**Background**

Pilots of radio-controlled helicopters hold the tail straight with a small servo that moves the tail rotor's pitch. It must answer fast, hold against hard gusts and not hunt about neutral. We sell radio-control equipment by catalogue and through hobby shops, and need a standard-size digital high-voltage servo for this job. It is a premium product: performance comes before price.

**Goals**

- At 7.4 V: 60 degrees in 0.05 s unloaded, 0.63 N m driving and 1.27 N m holding, both for short spells.
- Carry a mean load of 0.2 N m throughout a flight, in the rotor's wash.
- Move 3.7 kg on a rod 17 mm from the output axis. Pilots also use shorter radii, down to 8 mm.
- Travel at least 60 degrees each side of neutral, with less than 1 degree of play at the horn.
- Let the pilot set a horn arm within 2 degrees of any angle.
- Mass 62 g.

**Constraints**

- 5,000 a year.
- The body drops through a 41 x 20.7 mm frame opening, which has a relief 8 mm wide and 4 mm deep for the lead in the middle of one end.
- Mounting holes on 48 x 10 mm, for 4.6 mm rubber dampers. The output axis is 10.75 mm from the pattern's middle, toward the lead.
- At most 32 mm below the mounting face and 21 mm above it, horn included.
- Output: 25-tooth servo spline, 5.9 mm over the tips, with an M3 screw.
- Supply 6.0 to 7.4 V from a two-cell pack, through a three-way 2.54 mm plug with plus in the middle.
- Rain, wet grass and dust. The lead stands a 20 N pull.
- We have machine, moulding and electronics shops, and regular suppliers of castings, sheet metal, springs, gears, heat treatment, rubber, finishing and standard parts.

The designer's answer:

**What the tail rod does to the shaft**

The holding torque sets the strength. At 17.2 mm, 1.27 N m is a rod force of 1.27/0.0172 = 74 N; at 7.9 mm it is 161 N. The mean load sets the heat, and the speed sets the gear ratio.

**Motor and ratio**

I take a coreless motor, 17 x 18 mm, whose light winding reverses quickly. It runs at 20,500 rpm and gives 16.6 mN m at 4.8 A. A ratio of 101.9 gives 20,500/101.9 = 201 rpm, or 60 degrees in 0.05 s.

At 2.4 A the motor gives 8.3 mN m. With 75 % assumed for the train, the output gets 8.3 x 101.9 x 0.75 = 0.63 N m. Holding 1.27 N m takes 12.5 mN m and 3.6 A, even without help from friction.

The motor stands upright. Lying across the body, its 18 mm can and 3.9 mm of shaft would be longer than the 20.7 mm opening is wide. Lying lengthwise, it would need a crown gear, whose mesh depends on end play.

**Four stages on three axes**

Three stages would save a gear. If the last stage keeps 31:11, the other two must make 6:1 each, and a 72-tooth wheel of module 0.3 is 21.6 mm across, too wide for the body. So there are four: 48:12 and 46:14 at module 0.3, 33:12 at 0.4 and 31:11 at 0.5.

Gears 1 and 3 share a centre pin, and gear 2 turns above the motor. Its pin stands in a tower over the motor pinion. Gear 2 is a hat whose toothed brim hangs round this tower, 3.85 mm lower than a flat wheel on top would sit. The tower is cut away toward gear 1, which leaves 0.45 mm of metal beside its pin. That is a weak spot of the case.

**Teeth that survive a gust**

At the holding torque the last mesh carries 1.27/0.00775 = 164 N, or 181 N along the line of action, over a 4.15 mm face. Between steel flanks that is about 1,370 MPa of contact pressure. The two meshes before it bear about 1,270 and 1,140 MPa.

The loaded gears are 42CrMo4. Wheels at 900 MPa yield begin to give at about 1.67 x 900 = 1,500 MPa of contact pressure. The pinions are hardened to 48 HRC and the output gear to 38. A hard titanium alloy would save about 5 g, but its flanks gall without a coating. I choose steel and pay in mass.

Gear 1's wheel carries only about 9 N at its teeth when the motor stalls, so it is hard-anodised 7075 aluminium. The motor pinion is brass.

The two slow meshes have 0.02 and 0.015 mm of backlash, and the gears have 0.02 mm of play on their pins.

**The output between two bearings**

The upper bearing, 6 x 10 x 3 mm, sits in the top cover. The lower one, 5 x 11 x 3 mm, sits inside the gear on a hollow stub axle of the case. Their middles are 9.2 mm apart, and the horn arm's middle is 6.4 mm above the upper one.

With the rod in the outermost hole and level with the arm, the upper bearing takes 74 x 15.6/9.2 = 125 N from the rod and about 50 N from the teeth. The lower takes 51 and 131 N. The worst sums are about 175 and 182 N, against static ratings of 218 and 280 N. A rod more than 5 mm higher puts the upper one over its rating. In the next hole inward, at 14.1 mm, the upper bearing reaches about 203 N, and there 1.5 mm higher is the limit. That is only 0.4 mm above the arm's top, so a ball link on top of the arm overloads the bearing there. Full holding torque is therefore for the two outer holes only, and at 14.1 mm only with the rod level with the arm. At 11 mm the upper bearing would carry about 246 N. In the innermost hole it would carry 273 + 50 = 323 N, and the lower 112 + 131 = 243 N. The horn's arms sit low on their hub, 2 mm clear of the cover, as each millimetre takes 161/9.2 = 17.5 N off both bearings. Arms 2.2 mm higher would bring the upper one to 224 N in the 14.1 mm hole and the lower one to 282 N in the innermost, both over their ratings. Above the arms the hub narrows to 8.2 mm, which leaves room for a ball link.

Before release the upper bearing must give way to a larger one, which adds some mass and height. It goes into the cover from below, where the stop blocks let only 10.4 mm pass. The lug can't reach further out to meet blocks set wider, as it must stay inside the teeth's 14 mm root circle for the hob to pass. So the stops, or the bearing's way in, have to be worked out anew. Both loads must then be worked out again and come within the ratings. The model doesn't have this yet: its upper bearing is still the 6 x 10 x 3 mm one.

**Reading the angle**

A magnet and sensor chip would not wear, but the chip must sit close to the magnet. The board's top is at 9.6 mm and the gear's socket at 28.9 mm, so this would take a second board, or a long shaft with a bearing of its own. A potentiometer under the deck sends its shaft up through the stub axle into an acetal coupler in the gear. A leaf in the coupler presses on the shaft's flat and takes out the lash. Wear of the potentiometer is the price.

**End stops**

A lug on the output gear meets blocks in the top cover at 90 degrees each way. At the holding torque the force is 1.27/0.005975 = 213 N, on 2.5 x 1.65 mm, or 52 MPa. Each block runs into the side wall by two 1.1 mm ribs. There is no clutch or buffer, so the controller takes no command past 85 degrees each way, 5 short of the stops.

**Getting the heat out**

At 2.4 A the winding, about 1.54 ohm, sheds 9 W. Through 1.2 mm of nylon round the can (960 mm², 0.3 W/m K) that costs about 37 K; through aluminium it costs almost nothing. The middle case is therefore aluminium, with a close 17.04 mm pocket for the motor and seven outside grooves, 0.6 mm deep. They stop at a plain panel on each side, which leaves 1.7 mm of wall over the motor where a groove would leave 1.0 mm. The controller cuts the current to about 1 A when the winding is hot, which should leave about 0.26 N m.

**Water, lead and board**

O-rings of 0.8 mm cord lie in both seams, squeezed 25 %, and run inside the screws. A 6 x 1 mm ring seals the shaft, and a rubber grommet holds the lead; its bond isn't in the model yet. One board lies under the potentiometer, pressed on its ledges by foam strips. The potentiometer's three wires have a loop, so the board can come out of the case for soldering.

**Making 5,000 a year**

- The middle case is die-cast in A380, with side slides for the panels and the grooves' ends beside them. Seats and bores are machined, and a saw cuts the rest of the grooves.
- Covers and horn are moulded in PA6-GF30, which has about half the density of aluminium; coupler and potentiometer cap are moulded in acetal.
- Wheels and pinions are turned and hobbed, then pressed together on serrations. After hardening, the steel pinions' 2.03 mm bores are lapped, to keep their fit on the pins, and their seats are ground.
- The output gear combines lug, socket and spline, so it is metal injection moulded, then hobbed and ground.
- Motor, potentiometer, bearings, pins, washers, O-rings, screws and plug are bought.

**Assembly and service**

The motor goes in from below and is screwed to the deck. Pins, gears 1 and 2, the output gear and gear 3 follow from above, then the top cover. Potentiometer, soldered board, grommet and bottom cover go in from below. Four long screws clamp the stack. Both output bearings slide on their shafts, so cover and gears lift off for service.

**Check against the brief**

- Speed: 0.05 s worked out without losses; to be tested.
- Driving torque: 0.63 N m if the train reaches 75 %; to be tested.
- Holding torque and shorter radii: at 17.2 and 14.1 mm, with the rod level with the arm, motor, teeth and bearings are within their limits; the tower's thin wall, the nylon seats and the nylon horn are to be tested. Missed at the two inner holes, and at 14.1 mm with a ball link on top of the arm, where the upper bearing is over its static rating. At 0.63 N m every hole is within the ratings.
- Payload: 3.7 x 9.81 x 0.0172 = 0.62 N m, within the driving torque; to be tested with it.
- Mean load: about 0.26 N m estimated; to be tested.
- Travel: met, 85 degrees each way under the controller and 90 to the stops, against 60.
- Play at the horn: about 0.6 degrees estimated, with the pinions' bores lapped; to be tested.
- Hunting about neutral: not shown; the control loop must be tried with a new and a worn potentiometer.
- Horn setting: met. Six arms on 25 teeth give steps of 2.4 degrees, so an arm is within 1.2 of any angle, against 2.
- Frame opening: met as drawn, 40.5 x 20.5 mm over the panels in 41 x 20.7 mm. The 0.2 mm left across them must take up the casting's scatter and the paint, to be measured on the first castings. The grommet is 7 mm wide and stands out 2.9 mm, inside the relief. The lead must fold down within about 1.3 mm of its nose to pass, which is to be tested.
- Height: met, 28.2 mm of 32 below the mounting face and 18.4 mm of 21 above, which leaves 2.6 mm for the larger upper bearing.
- Mounting, output position, spline and plug: met as given, with 4.6 mm holes on 48 x 10 mm, the axis 10.75 mm from their middle toward the lead, 25 teeth 5.92 mm over the tips with an M3 screw, and three ways at 2.54 mm with plus in the middle.
- Supply: 6.0 to 7.4 V accepted; at 6.0 V speed and stall torque fall.
- Mass: missed, about 71 g against 62 g. Steel gears are over 5 g of the excess. Titanium ones, with the coating they need, would still leave about 66 g, so I ask the buyer, for an answer before release: will a little over 71 g do?
- Rain, wet grass, dust and the 20 N pull: to be tested.
- Cost: not costed.

design.py (build123d, millimetres) builds the pieces and their assembly, and ends with product, the parts list, where each made piece names the folder of its shop programs. Its other words: bodies: what moves as one, the first standing still; joins: how the copies of a body hold; joints: a tree, each at 0 in the pose drawn; flexible: thin and springy; stops: copies that meet at the end of a range; couples: gears, screws, belts and cables; cables: drawn only; order: each copy with the way it comes from, and how far; show: about six seconds of the product at work; part_of: the larger machine; yearly: how many are made in a year; spec: the ratings, loads, sizes and flows of such a product; drives: what moves each axis; tools: tool points with their payload. Part 1 of 2:

FILE: design.py
"""Standard-size digital high-voltage RC servo: coreless motor, four spur stages, potentiometer feedback."""
from math import acos, atan, cos, hypot, pi, radians, sin, sqrt, tan
from typing import NamedTuple

from build123d import *


UP = (Align.CENTER, Align.CENTER, Align.MIN)
DOWN = (Align.CENTER, Align.CENTER, Align.MAX)
LEAD_IN = 0.3
EDGE = 0.1  # edge break of small turned pieces
FLOAT, END_PLAY = 0.05, 0.15  # end play at each thrust washer, and under the moulded cover

# Body. The three case pieces share the product's origin.
LENGTH, WIDTH, HEIGHT, CORNER_R = 40.5, 20.2, 39.6, 1.5
LOW_SEAM, HIGH_SEAM = 2.6, 24.6
WALL, DRAFT = 1.2, 0.6
ROOM_CORNER, ROOM_R = 5.2, 3  # eight-sided room that passes inside the screws
LOW_ROOM = 0.15  # the lower mouth is this much smaller a side
LIP_INSET = 0.25  # lip and spigot stand this far inside the room
REGISTER_PLAY = 0.02  # a side, where the top cover's mouth meets the lip; its draft takes this up as it goes home
SCREW_INSET = 2.3
SCREWS = [(i * (LENGTH / 2 - SCREW_INSET), j * (WIDTH / 2 - SCREW_INSET)) for i in (-1, 1) for j in (-1, 1)]
SCREW_D, SCREW_L, SCREW_HEAD_D, SCREW_HEAD_H = 2, 30, 3.5, 0.6  # low heads, which the corners hide
SCREW_HOLE, SCREW_PILOT, SCREW_PILOT_DEPTH = 2.2, 1.8, 9.8
SEAL_CORD, SEAL_SEAT_W, SEAL_SEAT_H = 0.8, 1, 0.6  # 25 % squeeze


class Gear(NamedTuple):
    module: float
    teeth: int
    shift: float = 0
    angle: float = 20
    backlash: float = 0.01
    addendum: float = 1

    @property
    def pitch_r(self):
        return self.module * self.teeth / 2

    @property
    def tip_d(self):
        return self.module * (self.teeth + 2 * (self.addendum + self.shift))

    @property
    def root_d(self):
        return self.module * (self.teeth - 2.5 + 2 * self.shift)


# Train, greased: 48/12 x 46/14 x 33/12 x 31/11 = 101.9 to 1, so 20,500 rpm gives 60 degrees in 0.05 s.
# At the holding torque the flanks of the last three meshes bear 1140, 1270 and 1370 MPa, and their wheels begin to yield
# at 1500, 1500 and 1750; no root bears over 290 MPa with its notch. Lash at the horn is 0.6 degrees
MOTOR_PINION, WHEEL_1 = Gear(0.3, 12, 0.4, backlash=0.02), Gear(0.3, 48, -0.4, backlash=0.08)
PINION_1, WHEEL_2 = Gear(0.3, 14, 0.3), Gear(0.3, 46, -0.3, backlash=0.02)
PINION_2, WHEEL_3 = Gear(0.4, 12, 0.25, 25, backlash=0.005), Gear(0.4, 33, -0.25, 25, backlash=0.015)
PINION_3, OUTPUT_WHEEL = Gear(0.5, 11, 0.25, 25, backlash=0.005), Gear(0.5, 31, -0.25, 25, addendum=0.9)
OUTPUT_X = -10.75
CENTRE_X = OUTPUT_X + PINION_3.pitch_r + OUTPUT_WHEEL.pitch_r
MOTOR_X = CENTRE_X + MOTOR_PINION.pitch_r + WHEEL_1.pitch_r
TRAVEL = 90

# Middle case
FIN_COUNT, FIN_PITCH, FIN_GAP, FIN_DEPTH, FIN_FIRST = 7, 2.2, 1.2, 0.6, 6.8
CASE_PARTING = FIN_FIRST + (FIN_COUNT - 1) * FIN_PITCH + FIN_GAP
PANEL_X, PANEL_W, PANEL_Z, PANEL_PROUD, PANEL_BEVEL = 9.3, 10, (6.6, 21.5), 0.15, 0.8
FIN_LEVELS = [FIN_FIRST + k * FIN_PITCH for k in range(FIN_COUNT)]
CORE_DRAFT = 1.8
DECK_UNDER, DECK_TOP, SEAT_Z = 21.3, 23.2, 21.6  # SEAT_Z: motor and potentiometer cap bear here
LIP_W, LIP_H = 0.8, 2  # carries the seal and locates the top cover
WEB_Z, WEB_T, WEB_END, CHANNEL_X = 6, 1.2, 1.4, MOTOR_X + 6  # wall round the motor and the channel beyond it
TOWER_D, TOWER_TOP, TOWER_BORE, TOWER_ROOF, TOWER_RELIEF_R = 7, 29.2, 4.8, 26, 7.55
CENTRE_BOSS_D, CENTRE_BOSS_TOP = 4.4, 23.9
STUB_SHOULDER_D, STUB_BORE, STUB_FOOT_D, STUB_FOOT_H = 5.8, 3.2, 9, 0.5  # stub axle of the lower bearing
NOTCH_W, NOTCH_TOP = 5.8, 6  # for the grommet
LEDGE_D, LEDGES = 2.2, [(x, j * 8.3) for x in (-12, 0) for j in (-1, 1)]  # the board bears on these

# Top cover
ROOF_Z, ROOF_X, ROOF_R, ROOF_EDGE = 37.7, -7, 175, 0.35
TAB_Z, TAB_T, TAB_SPAN, TAB_W, TAB_R = 28.2, 2.4, 54.8, 19.2, 1.5
MOUNT_PITCH, MOUNT_HOLE, MOUNT_SLOT = (48, 10), 4.6, 2.9  # standard servo mounting, 48 x 10
SLOT_BLEND, TAB_BLEND = 0.8, 0.4
MARK_L, MARK_H, MARK_DEPTH = 2.8, 2.8, 0.08  # shallow step at the foot of each corner by the output
RIB_T, RIB_H, RIB_END, RIB_END_H = 1.5, 2.4, 26.6, 0.9
STEP_R, STEP_TOP, STEP_END, STEP_DRAFT = 9.3, 38.9, -2.4, 8
RING_D, RING_TOP_D = 13.8, 12.2
STEP_FOOT, STEP_EDGE, STEP_BEVEL = 36.9, 0.5, 25
SPINE_W, SPINE_TAPER, SPINE_SWEEP, SPINE_END = 11.6, 20, 14, 8  # the step narrows to a spine
SPINE_TOP, SPINE_FALL = 38.75, 5.5  # it starts a little under the step and falls toward the pad
SCALLOPS, SCALLOP_X, SCALLOP_PITCH, SCALLOP_W, SCALLOP_Y, SCALLOP_R = 2, 0.4, 2.6, 0.9, 4, 0.3  # notches in each flank of the spine
PAD = dict(x0=5.6, x1=17.4, bow=1.9, y0=9.7, y1=9.1, r0=1.7, r1=2.2)
PAD_FOOT, PAD_X, PAD_Z, PAD_TILT = 35.4, 12, 38.4, 6
LABEL = dict(x0=-5, x1=2.7, bow=1.7, y0=8.05, y1=7.6, r0=0.9, r1=1.6)
LABEL_T, LABEL_PLAY = 0.2, 0.1
PAD_PLANE = Plane(origin=(PAD_X, 0, PAD_Z), x_dir=(cos(radians(PAD_TILT)), 0, -sin(radians(PAD_TILT))), z_dir=(sin(radians(PAD_TILT)), 0, cos(radians(PAD_TILT))))
PIN_BOSS_D, PIN_SEAT_D, PIN_SEAT_TOP = 4.2, 2.02, 36.9
PIN_SLOT = 0.3  # the tower pin's seat is this much longer toward and from the centre pin, for the moulding's scatter
SHAFT_HOLE = 6.3
STOP_L, STOP_Y, STOP_GAP = 4.4, (5.15, WIDTH / 2 - WALL), 0.3  # blocks that the lug meets flat; they run out into the side walls
STOP_RIB, STOP_CORE_Y, STOP_CORE_R = 1.1, (7.1, 8.5), 0.5  # each is cored beside the wall, which leaves two ribs
GEAR_ROOM_D = 16.7  # round the output wheel
CRUSH_RIBS, CRUSH_RIB_R, CRUSH_RIB_H = 8, 0.6, 0.07  # grip the upper bearing

# Bottom cover
FLOOR_T, RELIEF_H, RELIEF_REACH, FOOT_DRAFT = 1.3, 1.4, 2.4, 10
RELIEF_R = 3.6  # leaves the corners thick under the seal groove
SPIGOT_H, SPIGOT_W = 0.8, 1.1
RAIL_X, RAIL_Y, RAIL_L, RAIL_T = -6, 7.65, 11, 1.4
FOAM_T, FOAM_SQUEEZE = 2, 0.6  # 30 % squeeze

# Gears, from the deck up
PIN_D, CENTRE_PIN_L, TOWER_PIN_L, PIN_TOP = 2.01, 15, 10, 36.7  # dowels 2 m6, pressed home in the deck
CENTRE_HOLE_Z = PIN_TOP - CENTRE_PIN_L  # the drill's point below it vents this seat to the motor pocket
RUN_BORE, PRESS_BORE = 2.03, 2
PRESS, SEAT_PRESS = 0.06, 0.03  # interference on a knurl, and of a hard pinion's ground seat in its wheel
SHIM = (2.1, 3.5, 0.2)  # a bronze thrust washer under each gear
GEAR_1_Z, WHEEL_1_T, PINION_1_T, WHEEL_1_BORE = CENTRE_BOSS_TOP + SHIM[2] + FLOAT, 1, 2, 4.3
WHEEL_2_Z, WHEEL_2_T, HAT_D, HAT_BORE, HAT_T, WHEEL_2_BORE = 25.6, 1.3, 9.2, 7.6, 2, 4.9
HAT_CHAMFER = 1.2
GEAR_2_Z, PINION_2_T = TOWER_TOP + SHIM[2] + FLOAT, 3
MIDDLE_SHIM_Z = GEAR_1_Z + WHEEL_1_T + PINION_1_T + FLOAT
GEAR_3_Z, PINION_3_T, WHEEL_3_T, WHEEL_3_BORE = MIDDLE_SHIM_Z + SHIM[2] + FLOAT, 4.65, 2.3, 5.9
MOTOR_PINION_Z, MOTOR_PINION_T = 23.3, 2.2

# Output shaft
# At the holding torque, with the rod in the outermost hole, each bearing carries up to about 180 N
LOW_BEARING, LOW_BEARING_Z = (5, 11, 3), 25.6  # 618/5, open, 280 N static
HIGH_BEARING, HIGH_BEARING_Z = (6, 10, 3), 34.8  # MR106ZZ, 218 N static
LOW_SEAT_D, HIGH_SEAT_D = LOW_BEARING[1] - 0.008, HIGH_BEARING[1] + 0.06  # N7 in the gear; between the crush ribs in the cover
STUB_D, JOURNAL_D = LOW_BEARING[0] - 0.01, HIGH_BEARING[0] - 0.01  # both inner rings slide on, so that cover and gears lift off
SKIRT_D, OUTPUT_TEETH_Z, HUB_D, HUB_TOP = 12.4, (27.55, 31.7), 6.7, HIGH_BEARING_Z - END_PLAY
RELIEF_D, SOCKET_Z = 10.2, (28.9, 30.7)
SOCKET_D, SOCKET_FLAT = 9.8, 4  # the flat lies toward the lug
HOLLOW_D, HOLLOW_TOP = 4.4, 33.8
LUG_W, LUG_R, LUG_TOP = 2, 6.8, 34.5
RING_CORD, RING_SEAT_D, RING_SEAT_H = 1, 7.56, 1.25  # 21 % squeeze
SPLINE_TEETH, SPLINE_D, SPLINE_ROOT, SPLINE_LAND, SPLINE_Z = 25, 5.92, 5.4, 0.08, (39.8, 43.2)  # 25-tooth servo spline, 90 degree V teeth
HORN_THREAD, HORN_SCREW_L, TAP_DRILL, TAP_DEPTH, TAP_DRILL_DEPTH = 3, 6, 2.5, 6, 7.5

# Horn
ARMS, ARM_T, ARM_TIP_R, ARM_REACH, ARM_ROOT = 6, 2.2, 2.7, 20.1, 7.8
ARM_HOLES, ARM_HOLE_D, ARM_HOLE_FIRST, ARM_HOLE_PITCH = 4, 1.4, 7.9, 3.1
HORN_Z, ARM_Z, HORN_HUB_D, HORN_RIM_D, HORN_RIM_H = 40, 41.6, 11.4, 8.2, 2.8  # low arms spare the bearings; the rim hides the screw's head
HORN_WELL_D, HORN_WEB, HORN_HOLE = 6.2, 1, 3.2
HORN_CROTCH_R = 0.6
HORN_GRIP = 0.04  # the socket is this much under the spline: a push fit
HORN_TURN = 8 * 360 / SPLINE_TEETH

# Motor
MOTOR_D, MOTOR_L, MOTOR_POCKET, MOTOR_NOSE, MOTOR_SHAFT_D = 17, 18, 17.04, (4.6, 0.8), 2
MOTOR_SCREW_Y, MOTOR_SCREW_D, MOTOR_SCREW_L, MOTOR_SCREW_HOLE, MOTOR_THREAD_L = 5.5, 1.6, 4, 1.8, 3
MOTOR_TAG_X, MOTOR_TAG_Y, MOTOR_TAG_H = -3, 2.8, 1.6

# Potentiometer
POT_D, POT_H, POT_BUSH_D, POT_SHAFT_D, POT_FLAT = 11, 5, 5, 3, 1  # one flat, this far from the axis
CAP_D, CAP_T, CAP_PLAY, CAP_POCKET = 13, 1, 0.1, 13.3
POT_Z = SEAT_Z - CAP_T - POT_H
EAR_R, EAR_ANGLE, EAR_D, EAR_T, EAR_Z = 8.6, 40, 4.6, 1.2, 17.4
EAR = (OUTPUT_X + EAR_R * cos(radians(EAR_ANGLE)), EAR_R * sin(radians(EAR_ANGLE)))
POT_SCREW_D, POT_SCREW_L, WASHER = 2, 5, (2.2, 5, 0.3)
POT_LUG_R, POT_LUG_ANGLES, POT_LUG_H = 4.5, (-104, -78, -52), 1
COUPLER_T, COUPLER_PLAY, COUPLER_PRESS = 1.7, 0.02, 0.1
GATE_FLAT = 4.3  # opposite the key: it keeps the gate's vestige 0.6 off the socket's wall
LEAF_T, LEAF_GAP, LEAF_PRELOAD = 0.8, 0.9, 0.12  # the coupler's leaf, which presses on the flat
LEAF_SLOTS = (8, 7)  # lengths of the slots that free it, inner and outer

# Board, lead and plug
BOARD_Z, BOARD_T, BOARD_PLAY, BOARD_END = 8.6, 1, 0.45, 0.8
RAIL_TOP = BOARD_Z - FOAM_T + FOAM_SQUEEZE
LEAD_HOLES = [(-13.6, y) for y in (-2.2, 0, 2.2)]  # ground, plus, signal
MOTOR_HOLES = [(-3.6, y) for y in (-MOTOR_TAG_Y, MOTOR_TAG_Y)]
POT_HOLES = [(-8.3 + i * 1.7, -6.6) for i in (-1, 0, 1)]
LEAD_HOLE_D, MOTOR_HOLE_D, POT_HOLE_D = 1, 0.9, 0.6
LEAD_D, LEAD_Z, MOTOR_WIRE_D, POT_WIRE_D = 1.3, 4.5, 1, 0.7
SLACK_Z, SLACK_R, SLACK_X, SLACK_Y = 12.4, 2.9, -9.8, (1.5, -2.9)  # loop of the potentiometer's wires
FLANGE_T, INNER_FLANGE_T, FLANGE_OVER, NOSE_L = 0.9, 1.3, 0.6, 2
GROMMET_SQUEEZE, LEAD_GRIP = 0.2, 0.15  # a side, in the notch and on the cores
PLUG, PLUG_PITCH, PLUG_AT = (14, 7.9, 2.7), 2.54, (-6, 17)
LEAD_BEND, LEAD_LOOP_Y = 5.5, 42


def at_z(z):
    return Plane.XY.offset(z)


def on_circle(r, angle):
    return r * cos(angle), r * sin(angle)


def outline(inset=0):
    with BuildSketch() as s:
        RectangleRounded(LENGTH - 2 * inset, WIDTH - 2 * inset, CORNER_R - inset)
    return s.sketch


def room(inset=0):
    """The eight-sided inside of the case, which lips, spigot and seals follow."""
    with BuildSketch() as s:
        Rectangle(LENGTH - 2 * (WALL + inset), WIDTH - 2 * (WALL + inset))
        chamfer(s.vertices(), ROOM_CORNER - inset * (2 - sqrt(2)))
        fillet(s.vertices(), ROOM_R - inset)
    return s.sketch


def shield(x0, x1, bow, y0, y1, r0, r1, inset=0):
    """The outline of label and pad: a trapezium with a bowed outer end."""
    with BuildSketch() as s:
        with BuildLine():
            Polyline((x1, y1), (x0, y0), (x0, -y0), (x1, -y1))
            ThreePointArc((x1, -y1), (x1 + bow, 0), (x1, y1))
        make_face()
        fillet(s.vertices().group_by(Axis.X)[-1], r1)
        fillet(s.vertices().group_by(Axis.X)[0], r0)
        if inset:
            offset(amount=-inset)
    return s.sketch


def teeth(gear):
    """Involute teeth, the first on +X."""
    pitch_r, angle = gear.pitch_r, radians(gear.angle)
    base_r, root_r, tip_r = pitch_r * cos(angle), gear.root_d / 2, gear.tip_d / 2
    thick = gear.module * (pi / 2 + 2 * gear.shift * tan(angle)) - gear.backlash

    def half(r):
        a = acos(min(base_r / r, 1))
        return thick / (2 * pitch_r) + tan(angle) - angle - tan(a) + a

    start = base_r if base_r > root_r + 0.05 else root_r
    flank, step = (start, (start + tip_r) / 2, tip_r), 2 * pi / gear.teeth
    edges = []
    for k in range(gear.teeth):
        a = k * step
        for side in (-1, 1):
            edges.append(Edge.make_three_point_arc(*(on_circle(r, a + side * half(r)) for r in flank)))
            if start > root_r:
                edges.append(Edge.make_line(on_circle(root_r, a + side * half(start)), on_circle(start, a + side * half(start))))
        edges.append(Edge.make_three_point_arc(*(on_circle(tip_r, a + side * half(tip_r)) for side in (-1, 0, 1))))
        edges.append(Edge.make_three_point_arc(on_circle(root_r, a + half(start)), on_circle(root_r, a + step / 2), on_circle(root_r, a + step - half(start))))
    face = Face(Wire(edges))
    return face if face.normal_at().Z > 0 else -face


def spline(under=0):
    """The 25-tooth servo spline, the first tooth on +X."""
    tip, root, step = (SPLINE_D - under) / 2, (SPLINE_ROOT - under) / 2, 2 * pi / SPLINE_TEETH
    crest, foot = SPLINE_LAND / SPLINE_D, step / 2 - SPLINE_LAND / SPLINE_ROOT
    tooth = [(root, -foot), (tip, -crest), (tip, crest), (root, foot)]
    with BuildSketch() as s:
        Polygon(*[on_circle(r, k * step + a) for k in range(SPLINE_TEETH) for r, a in tooth], align=None)
    return s.sketch


def half_section(points):
    """A half section (r, z) to revolve about Z."""
    with BuildSketch(Plane.XZ) as s:
        with BuildLine():
            Polyline(*points, close=True)
        make_face()
    return s.sketch


def drill_point(d, depth):
    """What a drill leaves below a reamed or tapped hole that ends at z = 0."""
    with BuildPart() as p:
        revolve(half_section([(0, 0), (d / 2, 0), (d / 2, -depth), (0, -depth - 0.3 * d)]))
    return p.part


def drafted(sketch, z0, z1, angle):
    """A sketch carried from z0 to z1, narrowing by the draft angle."""
    way = (0, 0, 1 if z1 > z0 else -1)
    with BuildPart() as p:
        extrude(at_z(z0) * sketch, abs(z1 - z0), dir=way)
        draft(p.faces().filter_by(Axis.Z, reverse=True), Plane((0, 0, z0), z_dir=way), angle)
    return p.part


def under_roof(rise=0):
    """Everything below the top cover's arched roof, raised by rise."""
    with BuildPart() as p:
        with BuildSketch(Plane.XZ):
            with BuildLine():
                left, right = ((ROOF_X + i * LENGTH, ROOF_Z + rise - ROOF_R + sqrt(ROOF_R ** 2 - LENGTH ** 2)) for i in (-1, 1))
                ThreePointArc(left, (ROOF_X, ROOF_Z + rise), right)
                Polyline(right, (right[0], 0), (left[0], 0), left)
            make_face()
        extrude(amount=WIDTH, both=True)
    return p.part


def flatted(d, flat, turn=0):
    """A circle with one flat, which faces the way that turn points: it goes together one way only."""
    with BuildSketch() as s:
        Circle(d / 2)
        with PolarLocations(flat, 1, turn):
            Rectangle(d, d, align=(Align.MIN, Align.CENTER), mode=Mode.SUBTRACT)
    return s.sketch


# The middle case's wall has leaned in this far at the low seam
LOW_INSET = (CASE_PARTING - LOW_SEAM) * tan(radians(DRAFT))


def case_body():
    """The outside of the middle case as the die forms it."""
    with BuildPart() as p:
        extrude(at_z(CASE_PARTING) * outline(), HIGH_SEAM - CASE_PARTING, taper=DRAFT)
        extrude(at_z(CASE_PARTING) * outline(), CASE_PARTING - LOW_SEAM, dir=(0, 0, -1), taper=DRAFT)
        # A raised panel with bevelled sides lies over the motor
        side = [(PANEL_W / 2, WIDTH / 2 - LOW_INSET), (PANEL_W / 2 - PANEL_BEVEL, WIDTH / 2 + PANEL_PROUD)]
        side += [(-x, y) for x, y in reversed(side)]
        with BuildSketch(at_z(PANEL_Z[0])), Locations((PANEL_X, 0)):
            Polygon(*side, *[(-x, -y) for x, y in side], align=None)
        extrude(amount=PANEL_Z[1] - PANEL_Z[0])
    return p.part


def case_core():
    """The rooms under the deck: mouth, board room and the channel beyond the motor"""
    inset = LOW_ROOM + (WEB_Z - LOW_SEAM) * tan(radians(CORE_DRAFT))
    with BuildPart() as p:
        add(drafted(room(LOW_ROOM), LOW_SEAM, WEB_Z, CORE_DRAFT))
        with BuildSketch(mode=Mode.PRIVATE) as rooms:
            add(room(inset))
            with Locations((MOTOR_X, 0)):
                Circle(MOTOR_POCKET / 2 + WEB_T, mode=Mode.SUBTRACT)
            split(bisect_by=Plane.YZ.offset(WEB_END), keep=Keep.BOTTOM)
            fillet(rooms.vertices().group_by(Axis.X)[-1], 0.9)
        add(drafted(rooms.sketch, WEB_Z, DECK_UNDER, CORE_DRAFT))
        fillet(p.edges().group_by(Axis.Z)[-1], 0.4)
        with BuildSketch(mode=Mode.PRIVATE) as channel:
            add(room(inset))
            split(bisect_by=Plane.YZ.offset(CHANNEL_X))
            fillet(channel.vertices().group_by(Axis.X)[0], 0.7)
        add(drafted(channel.sketch, WEB_Z, DECK_UNDER, CORE_DRAFT))
        with Locations(at_z(BOARD_Z + BOARD_T)), Locations(*LEDGES):
            Cone(LEDGE_D / 2, LEDGE_D / 2 + DECK_UNDER * tan(radians(CORE_DRAFT)), DECK_UNDER, align=UP, mode=Mode.SUBTRACT)
        with BuildSketch(mode=Mode.PRIVATE) as boss, Locations((EAR[0], EAR[1] + EAR_D / 2)):
            SlotCenterToCenter(EAR_D, EAR_D, rotation=90)
        add(drafted(boss.sketch, EAR_Z, DECK_TOP, -CORE_DRAFT), mode=Mode.SUBTRACT)
        with BuildSketch(Plane.YZ.offset(-LENGTH / 2)):
            with Locations((0, LOW_SEAM)):
                Trapezoid(NOTCH_W, NOTCH_TOP - LOW_SEAM, 90 - CORE_DRAFT, align=(Align.CENTER, Align.MIN))
        extrude(amount=2 * WALL)
    return p.part


def make_middle_case():
    """Die-cast heat sink with the gear deck, the motor pocket and the stub axle."""
    bore, width = STUB_D, LOW_BEARING[2]
    with BuildPart() as p:
        add(case_body())
        add(case_core(), mode=Mode.SUBTRACT)
        # Lip, and the deck inside it
        extrude(at_z(HIGH_SEAM) * room(LIP_INSET), LIP_H)
        chamfer(p.edges().group_by(Axis.Z)[-1], 0.2)
        add(drafted(room(LIP_INSET + LIP_W), HIGH_SEAM + LIP_H, DECK_TOP, CORE_DRAFT), mode=Mode.SUBTRACT)
        # Tower over the motor pinion, open toward gear 1
        with BuildSketch(at_z(DECK_TOP)), Locations((MOTOR_X, 0)):
            Circle(TOWER_D / 2)
        extrude(amount=TOWER_TOP - DECK_TOP, taper=CORE_DRAFT)
        with Locations((CENTRE_X, 0, DECK_TOP)):
            Cylinder(TOWER_RELIEF_R, TOWER_TOP, align=UP, mode=Mode.SUBTRACT)
            Cone(CENTRE_BOSS_D / 2, CENTRE_BOSS_D / 2 - 0.2, CENTRE_BOSS_TOP - DECK_TOP, align=UP)
        # Stub axle
        top, foot = LOW_BEARING_Z + width, DECK_TOP + STUB_FOOT_H
        with BuildPart(mode=Mode.PRIVATE) as stub:
            revolve(half_section([(0, DECK_TOP), (STUB_FOOT_D / 2 + STUB_FOOT_H, DECK_TOP), (STUB_FOOT_D / 2, foot), (STUB_SHOULDER_D / 2, foot), (STUB_SHOULDER_D / 2, LOW_BEARING_Z),
                             (bore / 2, LOW_BEARING_Z), (bore / 2, top - LEAD_IN), (bore / 2 - LEAD_IN, top), (0, top)]))
        with Locations((OUTPUT_X, 0)):
            add(stub.part)
        # Seats from below
        with Locations((MOTOR_X, 0, SEAT_Z)):
            Cylinder(MOTOR_POCKET / 2, SEAT_Z, align=DOWN, mode=Mode.SUBTRACT)
            Cylinder(TOWER_BORE / 2, TOWER_ROOF - SEAT_Z, align=UP, mode=Mode.SUBTRACT)
        with Locations((OUTPUT_X, 0, SEAT_Z)):
            Cylinder(CAP_POCKET / 2, SEAT_Z, align=DOWN, mode=Mode.SUBTRACT)
        # Holes
        with Locations(at_z(TOWER_TOP)):
            with Locations(*SCREWS):
                Hole(SCREW_HOLE / 2, TOWER_TOP)
            with Locations((OUTPUT_X, 0)):
                Hole(STUB_BORE / 2, TOWER_TOP)
            with Locations((CENTRE_X, 0)):
                Hole(PRESS_BORE / 2, TOWER_TOP - CENTRE_HOLE_Z)
            with Locations((MOTOR_X, 0)):
                Hole(PRESS_BORE / 2, TOWER_TOP - PIN_TOP + TOWER_PIN_L)
            with Locations(*[(MOTOR_X, j * MOTOR_SCREW_Y) for j in (-1, 0, 1)]):
                Hole(MOTOR_SCREW_HOLE / 2, TOWER_TOP - DECK_UNDER)
            with Locations(EAR):
                Hole(POT_SCREW_D / 2, TOWER_TOP - EAR_Z)
        with Locations((CENTRE_X, 0, CENTRE_HOLE_Z)):
            add(drill_point(MOTOR_SCREW_HOLE, 0.5), mode=Mode.SUBTRACT)
        # Gaps between the cooling fins, which end square at the panels
        with BuildSketch(mode=Mode.PRIVATE) as gap:
            Rectangle(LENGTH + 2, WIDTH + 2)
            add(outline(FIN_DEPTH), mode=Mode.SUBTRACT)
            with Locations((PANEL_X, 0)):
                Rectangle(PANEL_W, 2 * WIDTH, mode=Mode.SUBTRACT)
        with Locations(*[at_z(z) for z in FIN_LEVELS]):
            add(extrude(gap.sketch, FIN_GAP, dir=(0, 0, 1), mode=Mode.PRIVATE), mode=Mode.SUBTRACT)
    return p.part


def plateau(top):
    """A round about the output that narrows toward the label pad, up to the plane top, with a soft edge."""
    with BuildPart() as p:
        with BuildSketch(at_z(STEP_FOOT)) as plan:
            with BuildLine():
                side = Vector(OUTPUT_X, 0) + Vector(on_circle(STEP_R, radians(90 - SPINE_TAPER)))
                waist = side.X + (side.Y - SPINE_W / 2) / tan(radians(SPINE_TAPER))
                flank = [(side.X, side.Y), (waist, SPINE_W / 2), (SPINE_END, SPINE_W / 2)]
                ThreePointArc(side, (OUTPUT_X - STEP_R, 0), (side.X, -side.Y))
                Polyline(*[(x, -y) for x, y in flank], *reversed(flank))
            make_face()
            fillet(plan.vertices().group_by(Axis.X)[-2], SPINE_SWEEP)
        extrude(amount=HEIGHT + 1 - STEP_FOOT, taper=STEP_DRAFT)
        split(bisect_by=top, keep=Keep.BOTTOM)
        fillet(p.faces().sort_by(Axis.Z)[-1].edges().filter_by(Axis.Y, reverse=True), STEP_EDGE)
    return p.part


def roof_relief():
    """The two steps round the output, and the low, notched spine that runs on from them to the label pad."""
    with BuildPart() as step:
        add(plateau(at_z(STEP_TOP)))
        split(bisect_by=Plane((STEP_END, 0, STEP_TOP)).rotated((0, STEP_BEVEL, 0)), keep=Keep.BOTTOM)
        with Locations((OUTPUT_X, 0, STEP_TOP)):
            Cone(RING_D / 2, RING_TOP_D / 2, HEIGHT - STEP_TOP, align=UP)
        fillet(step.edges().group_by(Axis.Z)[-1], 0.8)
    with BuildPart() as p:
        add(plateau(Plane((STEP_END, 0, SPINE_TOP)).rotated((0, SPINE_FALL, 0))))
        split(bisect_by=Plane.YZ.offset(STEP_END))
        add(step.part)
        with BuildSketch(mode=Mode.PRIVATE) as notch:
            RectangleRounded(SCALLOP_W, SPINE_W / 2, SCALLOP_R)
        with Locations(*[(SCALLOP_X + k * SCALLOP_PITCH, 0) for k in range(SCALLOPS)]), GridLocations(0, 2 * SCALLOP_Y + SPINE_W / 2, 1, 2):
            add(drafted(notch.sketch, STEP_FOOT, HEIGHT, -STEP_DRAFT), mode=Mode.SUBTRACT)
        fillet(p.edges(Select.NEW).filter_by(lambda e: e.bounding_box().max.Z > STEP_FOOT + EDGE), SCALLOP_R)
    return p.part


def cover_skin():
    """The outside of the top cover: arched shell, output boss, spine, label pad and tabs."""
    with BuildPart() as shell:
        extrude(at_z(TAB_Z) * outline(), HEIGHT - TAB_Z, taper=DRAFT)
        add(under_roof(), mode=Mode.INTERSECT)
        fillet(shell.faces().sort_by(Axis.Z)[-1].edges(), ROOF_EDGE)
        extrude(at_z(TAB_Z) * outline(), TAB_Z - HIGH_SEAM, dir=(0, 0, -1), taper=DRAFT)
        with BuildSketch(at_z(HIGH_SEAM)):
            with Locations((-LENGTH / 2, 0)), GridLocations(0, WIDTH, 1, 2):
                Rectangle(2 * MARK_L, 2 * MARK_L)
            add(outline((TAB_Z - HIGH_SEAM) * tan(radians(DRAFT)) + MARK_DEPTH), mode=Mode.SUBTRACT)
        extrude(amount=MARK_H, mode=Mode.SUBTRACT)
    with BuildPart() as pad:
        extrude(at_z(PAD_FOOT) * shield(**PAD), HEIGHT - PAD_FOOT, dir=(0, 0, 1), taper=STEP_DRAFT)
        split(bisect_by=PAD_PLANE, keep=Keep.BOTTOM)
        fillet(pad.faces().sort_by(Axis.Z)[-1].edges(), ROOF_EDGE)
        extrude(PAD_PLANE * shield(**LABEL), LABEL_T, dir=-PAD_PLANE.z_dir, mode=Mode.SUBTRACT)
    with BuildPart() as tab:
        with BuildSketch(mode=Mode.PRIVATE) as plan:
            with Locations((TAB_SPAN / 2, 0)):
                Rectangle((TAB_SPAN - LENGTH) / 2 + CORNER_R, TAB_W, align=(Align.MAX, Align.CENTER))
            fillet(plan.vertices().group_by(Axis.X)[-1], TAB_R)
            with Locations((MOUNT_PITCH[0] / 2, 0)), GridLocations(0, MOUNT_PITCH[1], 1, 2):
                Circle(MOUNT_HOLE / 2, mode=Mode.SUBTRACT)
                Rectangle(MOUNT_HOLE, MOUNT_SLOT, align=(Align.MIN, Align.CENTER), mode=Mode.SUBTRACT)
            throat = MOUNT_PITCH[0] / 2 + sqrt(MOUNT_HOLE ** 2 - MOUNT_SLOT ** 2) / 2
            fillet([v for v in plan.vertices() if abs(v.X - throat) < 0.01], SLOT_BLEND)
        add(drafted(plan.sketch, TAB_Z, TAB_Z + TAB_T, 1))
        top, wall = TAB_Z + TAB_T, LENGTH / 2 - (TAB_T + TAB_BLEND) * tan(radians(DRAFT))
        with BuildSketch(Plane.XZ), Locations((wall + TAB_BLEND, top + TAB_BLEND)):
            Rectangle(2 * TAB_BLEND, 2 * TAB_BLEND, align=(Align.MAX, Align.MAX))
            Circle(TAB_BLEND, mode=Mode.SUBTRACT)
        extrude(amount=WIDTH / 2 - CORNER_R - 0.1, both=True)
        with BuildSketch(Plane.XZ):
            Polygon((LENGTH / 2 - 0.3, top), (RIB_END, top), (RIB_END - 0.1, top + RIB_END_H), (LENGTH / 2 - 0.3, top + RIB_H), align=None)
        extrude(amount=RIB_T / 2, both=True)
    with BuildPart() as p:
        add([shell.part, roof_relief(), pad.part, tab.part, mirror(tab.part, Plane.YZ, mode=Mode.PRIVATE)])
    return p.part


def pin_seat(depth, slot):
    """The seat of a gear pin with its lead-in: round, or longer along X by slot"""
    with BuildPart() as p:
        for grow, high, taper in ((0, depth, 0), (2 * LEAD_IN, LEAD_IN + EDGE, 45)):
            with BuildSketch():
                if slot:
                    SlotCenterToCenter(slot, PIN_SEAT_D + grow)
                else:
                    Circle((PIN_SEAT_D + grow) / 2)
            extrude(amount=high, taper=taper)
    return p.part


def cover_room():
    """What the core forms inside the top cover"""
    outer, seat_top = HIGH_SEAT_D, HIGH_BEARING_Z + HIGH_BEARING[2]
    with BuildPart() as p:
        add(under_roof(-WALL))
        # Hollows under the step and the pad keep the roof even
        with BuildSketch(at_z(HIGH_BEARING_Z)), Locations((OUTPUT_X, 0)):
            Circle(STEP_R - WALL - 0.3)
        extrude(amount=STEP_TOP - WALL - HIGH_BEARING_Z, taper=2)
        with BuildPart(mode=Mode.PRIVATE) as hollow:
            add(drafted(shield(**PAD, inset=WALL + 0.2), PAD_FOOT - 1.5, HEIGHT, 2))
            split(bisect_by=PAD_PLANE.offset(-WALL - LABEL_T), keep=Keep.BOTTOM)
        add(hollow.part)
        # The mouth is a register on the lip, relieved where the output wheel passes
        with BuildSketch(mode=Mode.PRIVATE) as mouth:
            add(room(LIP_INSET - REGISTER_PLAY))
            with Locations((OUTPUT_X, 0)):
                Circle(GEAR_ROOM_D / 2)
        add(drafted(mouth.sketch, HIGH_SEAM, HEIGHT, DRAFT), mode=Mode.INTERSECT)
        extrude(at_z(HIGH_SEAM) * room(LIP_INSET - SEAL_SEAT_W), SEAL_SEAT_H)
        # Bearing boss, pin bosses and the two stops
        with Locations((OUTPUT_X, 0, HIGH_BEARING_Z)):
            Cone(outer / 2 + WALL, outer / 2 + WALL + 0.1, 5, align=UP, mode=Mode.SUBTRACT)
        for x, z, slot in ((CENTRE_X, GEAR_3_Z + PINION_3_T + WHEEL_3_T, 0), (MOTOR_X, GEAR_2_Z + HAT_T + PINION_2_T, PIN_SLOT)):
            with Locations((x, 0, z + END_PLAY)):
                Cone(PIN_BOSS_D / 2, PIN_BOSS_D / 2 + 0.1, 5, align=UP, mode=Mode.SUBTRACT)
                add(pin_seat(PIN_SEAT_TOP - z - END_PLAY, slot))
        with BuildSketch(mode=Mode.PRIVATE) as stop:
            Rectangle(STOP_L, STOP_Y[1] - STOP_Y[0], align=(Align.MIN, Align.CENTER))
            fillet(stop.vertices().group_by(Axis.X)[-1], 0.5)
        with Locations((OUTPUT_X + LUG_W / 2, 0)), GridLocations(0, sum(STOP_Y), 1, 2):
            add(drafted(stop.sketch, OUTPUT_TEETH_Z[1] + STOP_GAP, STEP_TOP, -DRAFT), mode=Mode.SUBTRACT)
        with BuildSketch(mode=Mode.PRIVATE) as core:
            RectangleRounded(STOP_L - 2 * STOP_RIB, STOP_CORE_Y[1] - STOP_CORE_Y[0], STOP_CORE_R)
        with Locations((OUTPUT_X + (LUG_W + STOP_L) / 2, 0)), GridLocations(0, sum(STOP_CORE_Y), 1, 2):
            add(drafted(core.sketch, OUTPUT_TEETH_Z[1], ROOF_Z - WALL, DRAFT))
        # Bearing seat, relief over the inner ring, seat of the shaft ring
        with BuildPart(mode=Mode.PRIVATE) as seat:
            revolve(half_section([(0, HIGH_BEARING_Z), (outer / 2 + 0.15, HIGH_BEARING_Z), (outer / 2, HIGH_BEARING_Z + LEAD_IN), (outer / 2, seat_top),
                             (outer / 2 - 0.6, seat_top), (RING_SEAT_D / 2, seat_top + 0.15), (RING_SEAT_D / 2, seat_top + RING_SEAT_H),
                             (SHAFT_HOLE / 2, seat_top + RING_SEAT_H), (SHAFT_HOLE / 2, HEIGHT), (0, HEIGHT)]))
            with Locations(at_z(HIGH_BEARING_Z + 0.5)), PolarLocations(outer / 2 - CRUSH_RIB_H + CRUSH_RIB_R, CRUSH_RIBS, 180 / CRUSH_RIBS):
                Cylinder(CRUSH_RIB_R, HIGH_BEARING[2], align=UP, mode=Mode.SUBTRACT)
        with Locations((OUTPUT_X, 0)):
            add(seat.part)
        with Locations(at_z(HIGH_SEAM)), Locations(*SCREWS):
            Cone(SCREW_PILOT / 2, SCREW_PILOT / 2 - 0.09, SCREW_PILOT_DEPTH, align=UP)
    return p.part


def make_top_cover():
    with BuildPart() as p:
        add(cover_skin())
        add(cover_room(), mode=Mode.SUBTRACT)
    return p.part


def make_bottom_cover():
    inner = LOW_ROOM + LIP_INSET
    with BuildPart() as p:
        extrude(at_z(LOW_SEAM) * outline(LOW_INSET), LOW_SEAM - RELIEF_H, dir=(0, 0, -1), taper=1)
        # The foot, relieved at the corners for the screw heads
        with BuildSketch(at_z(RELIEF_H)):
            add(outline(LOW_INSET + (LOW_SEAM - RELIEF_H) * tan(radians(1))))
            with Locations(*[(x + (2 if x > 0 else -2), y + (2 if y > 0 else -2)) for x, y in SCREWS]):
                RectangleRounded(2 * RELIEF_REACH + 4, 2 * RELIEF_REACH + 4, RELIEF_R, mode=Mode.SUBTRACT)
        extrude(amount=-RELIEF_H, taper=FOOT_DRAFT)
        # Seal groove, spigot and tray
        extrude(at_z(LOW_SEAM) * room(inner - SEAL_SEAT_W), -SEAL_SEAT_H, mode=Mode.SUBTRACT)
        extrude(at_z(LOW_SEAM - SEAL_SEAT_H) * room(inner), SEAL_SEAT_H + SPIGOT_H)
        chamfer(p.edges().group_by(Axis.Z)[-1], LEAD_IN)
        add(drafted(room(inner + SPIGOT_W), LOW_SEAM + SPIGOT_H, FLOOR_T, 1), mode=Mode.SUBTRACT)
        # Rails whose foam strips press the board against its ledges
        with BuildSketch(at_z(FLOOR_T)), Locations((RAIL_X, 0)), GridLocations(0, 2 * RAIL_Y, 1, 2):
            RectangleRounded(RAIL_L, RAIL_T, 0.3)
        extrude(amount=RAIL_TOP - FLOOR_T, taper=DRAFT)
        with Locations(*SCREWS):
            Hole(SCREW_HOLE / 2, 2 * LOW_SEAM)
    return p.part


def make_horn():
    """Six-arm horn; z = 0 is the underside of its hub."""
    arm_z, socket = ARM_Z - HORN_Z, SPLINE_Z[1] - HORN_Z
    top = arm_z + ARM_T + HORN_RIM_H
    root, tip = Vector(on_circle(ARM_ROOT, pi / ARMS)), Vector(ARM_REACH - ARM_TIP_R, 0)
    a = atan((root.Y - tip.Y) / (root.X - tip.X)) + pi - acos(ARM_TIP_R / (root - tip).length)
    touch = tip + Vector(on_circle(ARM_TIP_R, a))
    with BuildSketch() as arm:
        with BuildLine():
            Polyline(touch, root, (0, 0), (root.X, -root.Y), (touch.X, -touch.Y))
            ThreePointArc((touch.X, -touch.Y), (ARM_REACH, 0), touch)
        make_face()
    with BuildPart() as p:
        with BuildSketch(at_z(arm_z)) as star:
            with PolarLocations(0, ARMS, 90):
                add(arm.sketch)
            fillet([v for v in star.vertices() if hypot(v.X, v.Y) < ARM_ROOT + 0.1], HORN_CROTCH_R)
        extrude(amount=ARM_T, taper=1)
        fillet(p.edges().group_by(Axis.Z)[-1], 0.3)
        with Locations(at_z(top)), PolarLocations(0, ARMS, 90):
            with Locations(*[(ARM_HOLE_FIRST + k * ARM_HOLE_PITCH, 0) for k in range(ARM_HOLES)]):
                Hole(ARM_HOLE_D / 2, top)
        r, rim = HORN_HUB_D / 2, HORN_RIM_D / 2
        revolve(half_section([(0, 0), (r - 0.1, 0), (r, arm_z), (r, arm_z + ARM_T / 2), (rim, arm_z + ARM_T / 2), (rim - 0.03, top), (0, top)]))
        fillet(p.edges().group_by(Axis.Z)[0] + p.edges().group_by(Axis.Z)[-1], 0.25)
        revolve(half_section([(0, socket), (HORN_HOLE / 2, socket), (HORN_HOLE / 2, socket + HORN_WEB), (HORN_WELL_D / 2 - 0.05, socket + HORN_WEB),
                         (HORN_WELL_D / 2, top), (0, top)]), mode=Mode.SUBTRACT)
        # Socket for the 25-tooth spline
        extrude(spline(HORN_GRIP), socket, mode=Mode.SUBTRACT)
        Cone(SPLINE_D / 2 + 0.1, SPLINE_ROOT / 2 - 0.05, 0.4, align=UP, mode=Mode.SUBTRACT)
    return p.part


def make_label():
    with BuildPart() as p:
        extrude(shield(**LABEL, inset=LABEL_PLAY), LABEL_T, dir=(0, 0, 1))
    return p.part


def bore_section(d, z0, z1):
    """A bore with both mouths broken, from z1 down to z0, as the closing points of a half section."""
    return [(d / 2 + EDGE, z1), (d / 2, z1 - EDGE), (d / 2, z0 + EDGE), (d / 2 + EDGE, z0)]


def wheel(gear, thick, bore):
    """A plain wheel; its bore has a lead-in at the top."""
    with BuildPart() as p:
        revolve(half_section([(gear.tip_d / 2, 0), (gear.tip_d / 2, thick), *bore_section(bore, 0, thick)[:2], (bore / 2, 0)]))
        extrude(teeth(gear), thick, mode=Mode.INTERSECT)
    return p.part


def pinion(gear, thick, seat_d, seat_l):
    """A pinion whose teeth are turned down at z = 0 to a serrated seat, which bites into its wheel."""
    r, top = (seat_d + SEAT_PRESS) / 2, seat_l + thick
    with BuildPart() as p:
        revolve(half_section([(r - EDGE, 0), (r, 2 * EDGE), (r, seat_l), (gear.tip_d / 2, seat_l), (gear.tip_d / 2, top - EDGE), (gear.tip_d / 2 - EDGE, top),
                         *bore_section(RUN_BORE, 0, top)]))
        extrude(teeth(gear), top, mode=Mode.INTERSECT)
    return p.part


def make_motor_pinion():
    return wheel(MOTOR_PINION, MOTOR_PINION_T, PRESS_BORE)


def make_first_wheel():
    return wheel(WHEEL_1, WHEEL_1_T, WHEEL_1_BORE)


def make_first_pinion():
    return pinion(PINION_1, PINION_1_T, WHEEL_1_BORE, WHEEL_1_T)


def make_second_wheel():
    """A hat: its toothed brim hangs low round the tower."""
    roof = GEAR_2_Z - WHEEL_2_Z
    top = roof + HAT_T
    with BuildPart() as p:
        extrude(teeth(WHEEL_2), WHEEL_2_T)
        Cylinder(HAT_D / 2, top, align=UP)
        chamfer(p.edges().group_by(Axis.Z)[-1], HAT_CHAMFER)
        revolve(half_section([(0, 0), (HAT_BORE / 2, 0), (HAT_BORE / 2, roof + 0.2), (WHEEL_2_BORE / 2, roof + 0.2), (WHEEL_2_BORE / 2, top - EDGE),
                         (WHEEL_2_BORE / 2 + EDGE, top), (0, top)]), mode=Mode.SUBTRACT)
    return p.part


def make_second_pinion():
    return pinion(PINION_2, PINION_2_T, WHEEL_2_BORE, HAT_T)


def make_third_wheel():
    return wheel(WHEEL_3, WHEEL_3_T, WHEEL_3_BORE)


def make_third_pinion():
    return pinion(PINION_3, PINION_3_T, WHEEL_3_BORE, WHEEL_3_T)


def make_output_gear():
    """Gear, stop lug, journal and spline in one; z = 0 is the mouth of the lower bearing's seat."""
    z0, z1, hub, s0, s1, r0, r1, hollow, lug = (z - LOW_BEARING_Z for z in (*OUTPUT_TEETH_Z, HUB_TOP, *SPLINE_Z, *SOCKET_Z, HOLLOW_TOP, LUG_TOP))
    journal, seat, width = JOURNAL_D / 2, LOW_SEAT_D, LOW_BEARING[2]
    with BuildPart() as p:
        extrude(at_z(s0) * spline(), s1 - s0)
        r = SPLINE_D / 2
        revolve(half_section([(0, s0), (r + 0.2, s0), (r + 0.2, s1 - LEAD_IN - 0.2), (r - LEAD_IN, s1), (0, s1)]), mode=Mode.INTERSECT)
        extrude(at_z(z0) * teeth(OUTPUT_WHEEL), z1 - z0)
        revolve(half_section([(0, 0), (SKIRT_D / 2 - EDGE, 0), (SKIRT_D / 2, EDGE), (SKIRT_D / 2, z1), (HUB_D / 2 + 0.03, z1), (HUB_D / 2, hub), (journal, hub),
                         (journal, s0), (0, s0)]))
        # The lug is a rib on the hub, and meets the top cover's stops
        with BuildSketch(at_z(z1)):
            Rectangle(LUG_R, LUG_W, align=(Align.MAX, Align.CENTER))
        extrude(amount=lug - z1, taper=DRAFT)
        # Seat of the lower bearing, with a relief over its inner ring; the coupler's socket; the hollow of the hub
        revolve(half_section([(0, 0), (seat / 2 + 0.2, 0), (seat / 2, 0.2), (seat / 2, width), (RELIEF_D / 2, width), (RELIEF_D / 2, r0), (0, r0)]), mode=Mode.SUBTRACT)
        extrude(at_z(r0) * flatted(SOCKET_D, SOCKET_FLAT, 180), r1 - r0, mode=Mode.SUBTRACT)
        with BuildSketch(at_z(r1)):
            Circle(HOLLOW_D / 2)
        extrude(amount=hollow - r1, taper=2, mode=Mode.SUBTRACT)
        # M3 for the horn screw
        revolve(half_section([(0, s1), (HORN_THREAD / 2 + 0.1, s1), (HORN_THREAD / 2, s1 - 0.1), (HORN_THREAD / 2, s1 - TAP_DEPTH), (TAP_DRILL / 2, s1 - TAP_DEPTH),
                         (TAP_DRILL / 2, s1 - TAP_DRILL_DEPTH), (0, s1 - TAP_DRILL_DEPTH - 0.3 * TAP_DRILL)]), mode=Mode.SUBTRACT)
    return p.part


def make_coupler():
    """Pressed into the output gear. Its leaf keeps the potentiometer's shaft free of lash, and lets it slide with the gear's end play."""
    leaf = POT_FLAT - LEAF_PRELOAD
    with BuildPart() as p:
        extrude(flatted(SOCKET_D + COUPLER_PRESS, SOCKET_FLAT + COUPLER_PRESS / 2, 180), COUPLER_T)
        split(bisect_by=Plane.YZ.offset(GATE_FLAT), keep=Keep.BOTTOM)
        chamfer(p.edges().group_by(Axis.Z)[-1], 0.2)
        with BuildSketch():
            add(flatted(POT_SHAFT_D + COUPLER_PLAY, leaf - LEAF_GAP / 2))
            for x, length in zip((leaf - LEAF_GAP / 2, leaf + LEAF_T + LEAF_GAP / 2), LEAF_SLOTS):
                with Locations((x, 0)):
                    SlotOverall(length, LEAF_GAP, rotation=90)
        extrude(amount=COUPLER_T, mode=Mode.SUBTRACT)
        # Lead-in for the shaft and its flat
        add(drafted(flatted(POT_SHAFT_D + 2 * LEAD_IN, leaf + LEAD_IN - 0.05), 0, LEAD_IN + 0.05, 45), mode=Mode.SUBTRACT)
    return p.part


def make_potentiometer_cap():
    """Seats the potentiometer under the deck, insulates it and keeps grease off it; z = 0 is its rim."""
    top, r = SEAT_Z - EAR_Z, (POT_D + CAP_PLAY) / 2
    with BuildPart() as p:
        revolve(half_section([(r + 0.06, 0), (CAP_D / 2 + 0.03, 0), (CAP_D / 2 - 0.02, top - LEAD_IN), (CAP_D / 2 - LEAD_IN, top), ((POT_BUSH_D + CAP_PLAY) / 2, top),
                         ((POT_BUSH_D + CAP_PLAY) / 2, top - CAP_T), (r, top - CAP_T)]))
    return p.part


def make_grommet():
    """Sits in the notch of the end wall, which its inner flange catches on three sides; x = 0 is the wall's outer face, z = 0 the low seam."""
    inside, high = LOW_ROOM + 0.12, NOTCH_TOP - LOW_SEAM
    with BuildPart() as flange:
        with BuildSketch(Plane.YZ), Locations((0, SPIGOT_H + 0.05)):
            RectangleRounded(NOTCH_W + 2 * FLANGE_OVER, high + FLANGE_OVER - SPIGOT_H, 0.5, align=(Align.CENTER, Align.MIN))
        extrude(amount=WALL + inside + INNER_FLANGE_T)
        extrude(Pos(LENGTH / 2, 0) * room(inside), 2 * high, mode=Mode.INTERSECT)
    with BuildPart() as p:
        with BuildSketch(Plane.YZ):
            Trapezoid(NOTCH_W + 2 * GROMMET_SQUEEZE, high + GROMMET_SQUEEZE, 90 - CORE_DRAFT, align=(Align.CENTER, Align.MIN))
        extrude(amount=WALL + inside + 0.1)
        with BuildSketch(Plane.YZ):
            RectangleRounded(NOTCH_W + 2 * FLANGE_OVER, high + FLANGE_OVER, 0.5, align=(Align.CENTER, Align.MIN))
        extrude(amount=-FLANGE_T)
        with BuildSketch(Plane.YZ.offset(-FLANGE_T)), Locations((0, LEAD_Z - LOW_SEAM)):
            RectangleRounded(NOTCH_W + 0.4, high, 1.2)
        extrude(amount=-NOSE_L, taper=10)
        add(flange.part)
        with BuildSketch(Plane.YZ), Locations((0, LEAD_Z - LOW_SEAM)):
            Rectangle(2 * LEAD_D, LEAD_D / 2)
            with GridLocations(LEAD_D, 0, 3, 1):
                Circle(LEAD_D / 2 - LEAD_GRIP)
        extrude(amount=5, both=True, mode=Mode.SUBTRACT)
    return p.part


def board_outline():
    with BuildSketch() as s:
        add(room(LOW_ROOM + BOARD_PLAY))
        split(bisect_by=Plane.YZ.offset(BOARD_END), keep=Keep.BOTTOM)
        with Locations((MOTOR_X, 0)):
            Circle(MOTOR_POCKET / 2 + WEB_T + BOARD_PLAY, mode=Mode.SUBTRACT)
        fillet(s.vertices().group_by(Axis.X)[-1], 0.8)
    return s.sketch


def make_board():
    with BuildPart() as p:
        extrude(board_outline(), BOARD_T, dir=(0, 0, 1))
        for holes, d in ((LEAD_HOLES, LEAD_HOLE_D), (MOTOR_HOLES, MOTOR_HOLE_D), (POT_HOLES, POT_HOLE_D)):
            with Locations(*holes):
                Hole(d / 2, 2 * BOARD_T)
    return p.part


# Bought pieces

def make_motor():
    """Can, magnet and end cap with its two tags; z = 0 is the front face."""
    r, shaft, (nose_d, nose_h) = MOTOR_D / 2, MOTOR_SHAFT_D / 2 + 0.02, MOTOR_NOSE
    with BuildPart() as p:
        revolve(half_section([(shaft, nose_h), (nose_d / 2, nose_h), (nose_d / 2, 0), (r - LEAD_IN, 0), (r, -LEAD_IN), (r, -MOTOR_L), (0, -MOTOR_L), (0, 1.6 - MOTOR_L),
                         (r - 1, 1.6 - MOTOR_L), (r - 1, -3.3), (r - 2.2, -3.3), (r - 2.2, 4 - MOTOR_L), (shaft, 4 - MOTOR_L)]))
        with GridLocations(0, 2 * MOTOR_SCREW_Y, 1, 2):
            Hole(MOTOR_SCREW_D / 2, MOTOR_THREAD_L)
        with Locations((MOTOR_TAG_X, 0, -MOTOR_L)), GridLocations(0, 2 * MOTOR_TAG_Y, 1, 2):
            Box(0.4, 1.6, MOTOR_TAG_H, align=DOWN)
    return p.part

def make_motor_rotor():
    """Shaft, knurled for the pinion, and the bell-shaped winding that turns round the magnet."""
    r, shaft, knurl, foot = MOTOR_D / 2, MOTOR_SHAFT_D / 2, (MOTOR_SHAFT_D + PRESS) / 2, MOTOR_PINION_Z - SEAT_Z
    tip = foot + MOTOR_PINION_T
    with BuildPart() as p:
        revolve(half_section([(0, tip), (knurl - 0.2, tip), (knurl, tip - 0.2), (knurl, foot), (shaft, foot - 0.2), (shaft, 3.6 - MOTOR_L), (r - 1.9, 3.6 - MOTOR_L), (r - 1.9, -3.5), (r - 1.3, -3.5),
                         (r - 1.3, 2.6 - MOTOR_L), (shaft, 2.6 - MOTOR_L), (shaft, 1.65 - MOTOR_L), (0, 1.65 - MOTOR_L)]))
    return p.part


def make_potentiometer():
    """Housing with its ear and three lugs; z = 0 is its underside."""
    with BuildPart() as p:
        Cylinder(POT_D / 2, POT_H, align=UP)
        chamfer(p.edges().group_by(Axis.Z)[-1], LEAD_IN)
        Cylinder(POT_BUSH_D / 2, POT_H + CAP_T - 0.1, align=UP)
        with BuildSketch(at_z(EAR_Z - EAR_T - POT_Z)):
            with PolarLocations(EAR_R / 2, 1, EAR_ANGLE):
                SlotCenterToCenter(EAR_R, EAR_D)
            with PolarLocations(EAR_R, 1, EAR_ANGLE):
                Circle(SCREW_HOLE / 2, mode=Mode.SUBTRACT)
        extrude(amount=EAR_T)
        with Locations((0, 0, 1)):
            Cylinder(POT_SHAFT_D / 2 + 0.02, 2 * POT_H, align=UP, mode=Mode.SUBTRACT)
        for angle in POT_LUG_ANGLES:
            with PolarLocations(POT_LUG_R, 1, angle):
                Box(0.3, 1, POT_LUG_H, align=DOWN)
    return p.part


def make_potentiometer_shaft():
    foot, flat, tip = 1.05, SOCKET_Z[0] - 0.3 - POT_Z, SOCKET_Z[1] + 0.3 - POT_Z
    with BuildPart() as p:
        with Locations((0, 0, foot)):
            Cylinder(POT_SHAFT_D / 2, flat - foot, align=UP)
        extrude(at_z(flat) * flatted(POT_SHAFT_D, POT_FLAT), tip - flat)
        chamfer(p.edges().group_by(Axis.Z)[-1], LEAD_IN)
    return p.part


def bearing_ring(size, outer):
    """The inner ring, or the outer one with its balls."""
    bore, outside, width = size
    parting = bore / 2 + 0.25 * (outside - bore) / 2
    with BuildPart() as p:
        if outer:
            land = outside / 2 - 0.45
            revolve(half_section([(parting + 0.03, EDGE), (land, EDGE), (land, 0), (outside / 2 - EDGE, 0), (outside / 2, EDGE), (outside / 2, width - EDGE), (outside / 2 - EDGE, width),
                             (land, width), (land, width - EDGE), (parting + 0.03, width - EDGE)]))
        else:
            revolve(half_section([(parting, 0), (parting, width), *bore_section(bore, 0, width)]))
    return p.part


def make_upper_bearing_inner():
    return bearing_ring(HIGH_BEARING, False)


def make_upper_bearing_outer():
    return bearing_ring(HIGH_BEARING, True)


def make_lower_bearing_inner():
    return bearing_ring(LOW_BEARING, False)


def make_lower_bearing_outer():
    return bearing_ring(LOW_BEARING, True)


def dowel(length):
    with BuildPart() as p:
        Cylinder(PIN_D / 2, length, align=UP)
        chamfer(p.edges().filter_by(GeomType.CIRCLE), 0.2)
    return p.part


def make_centre_pin():
    return dowel(CENTRE_PIN_L)


def make_tower_pin():
    return dowel(TOWER_PIN_L)


def loop_seal(inset):
    """An O-ring as it lies stretched round the eight-sided lip; z = 0 is its middle."""
    with BuildPart() as p:
        path = room(inset - SEAL_CORD / 2).faces()[0].outer_wire()
        with BuildSketch(Plane.YZ), Locations((WIDTH / 2 - WALL - inset + SEAL_CORD / 2, 0)):
            Circle(SEAL_CORD / 2)
        sweep(path=path)
    return p.part


def make_upper_seal():
    return loop_seal(LIP_INSET)


def make_lower_seal():
    return loop_seal(LOW_ROOM + LIP_INSET)


def make_shaft_ring():
    with BuildPart() as p:
        Torus((HIGH_BEARING[0] + RING_CORD) / 2, RING_CORD / 2)
    return p.part


def make_foam_strip():
    with BuildPart() as p:
        Box(RAIL_L, RAIL_T, FOAM_T, align=UP)
    return p.part


def pan_screw(d, length, head_d, head_h):
    """Cross-recessed pan head; z = 0 is the face that bears."""
    with BuildPart() as p:
        with BuildSketch(Plane.XZ):
            with BuildLine():
                Polyline((0, head_h), (0, -length), (0.38 * d, -length), (d / 2, 0.12 * d - length), (d / 2, 0), (head_d / 2, 0), (head_d / 2, 0.55 * head_h))
                TangentArc((0, head_h), (head_d / 2, 0.55 * head_h), tangent=(1, 0))
            make_face()
        revolve(axis=Axis.Z)
        for plane in (Plane.XZ, Plane.YZ):
            with BuildSketch(plane):
                Polygon((-0.27 * head_d, head_h), (-0.08 * head_d, 0.35 * head_h), (0.08 * head_d, 0.35 * head_h), (0.27 * head_d, head_h), align=None)
            extrude(amount=0.065 * head_d, both=True, mode=Mode.SUBTRACT)
    return p.part


def make_horn_screw():
    return pan_screw(HORN_THREAD, HORN_SCREW_L, 5.6, 2.4)


def make_case_screw():
    return pan_screw(SCREW_D, SCREW_L, SCREW_HEAD_D, SCREW_HEAD_H)


def make_motor_screw():
    return pan_screw(MOTOR_SCREW_D, MOTOR_SCREW_L, 3.2, 1.3)


def make_potentiometer_screw():
    return pan_screw(POT_SCREW_D, POT_SCREW_L, 4, 1.6)


def washer(bore, outside, thick):
    with BuildPart() as p:
        Cylinder(outside / 2, thick, align=UP)
        Hole(bore / 2)
    return p.part


def make_washer():
    return washer(*WASHER)


def make_thrust_washer():
    return washer(*SHIM)


def make_plug():
    """Three-way receiver plug at 2.54 pitch, keyed by two bevels; the lead enters at x = 0."""
    length, width, high = PLUG
    with BuildPart() as p:
        Box(length, width, high, align=(Align.MIN, Align.CENTER, Align.MIN))
        chamfer(p.edges().filter_by(Axis.X).group_by(Axis.Z)[-1], 0.6)
        with BuildSketch(Plane.YZ), Locations((0, high / 2)), GridLocations(PLUG_PITCH, 0, 3, 1):
            Rectangle(1.7, 1.7)
        extrude(amount=3, mode=Mode.SUBTRACT)
        with BuildSketch(Plane.YZ.offset(length)), Locations((0, high / 2)), GridLocations(PLUG_PITCH, 0, 3, 1):
            Rectangle(0.9, 0.9)
        extrude(amount=-6, mode=Mode.SUBTRACT)
    return p.part


def half_pitch(gear):
    return 0, 0, 180 / gear.teeth


FLIP = (180, 0, 0)

if __name__ == "__main__":
    case_screw, motor_screw, shim, foam = make_case_screw(), make_motor_screw(), make_thrust_washer(), make_foam_strip()
    assembly = Compound(children=[
        Location() * make_middle_case(),  # Middle case-1
        Location() * make_top_cover(),  # Top cover-1
        Location() * make_bottom_cover(),  # Bottom cover-1
        PAD_PLANE.offset(-LABEL_T).location * make_label(),  # Label-1
        *[Location((x, y, RELIEF_H), FLIP) * case_screw for x, y in SCREWS],  # Case screw
        Location((0, 0, HIGH_SEAM + SEAL_SEAT_H / 2)) * make_upper_seal(),  # Upper seal-1
        Location((0, 0, LOW_SEAM - SEAL_SEAT_H / 2)) * make_lower_seal(),  # Lower seal-1
        Location((MOTOR_X, 0, SEAT_Z)) * make_motor(),  # Motor-1
        Location((MOTOR_X, 0, SEAT_Z)) * make_motor_rotor(),  # Motor rotor-1
        *[Location((MOTOR_X, j * MOTOR_SCREW_Y, DECK_TOP)) * motor_screw for j in (-1, 1)],  # Motor screw
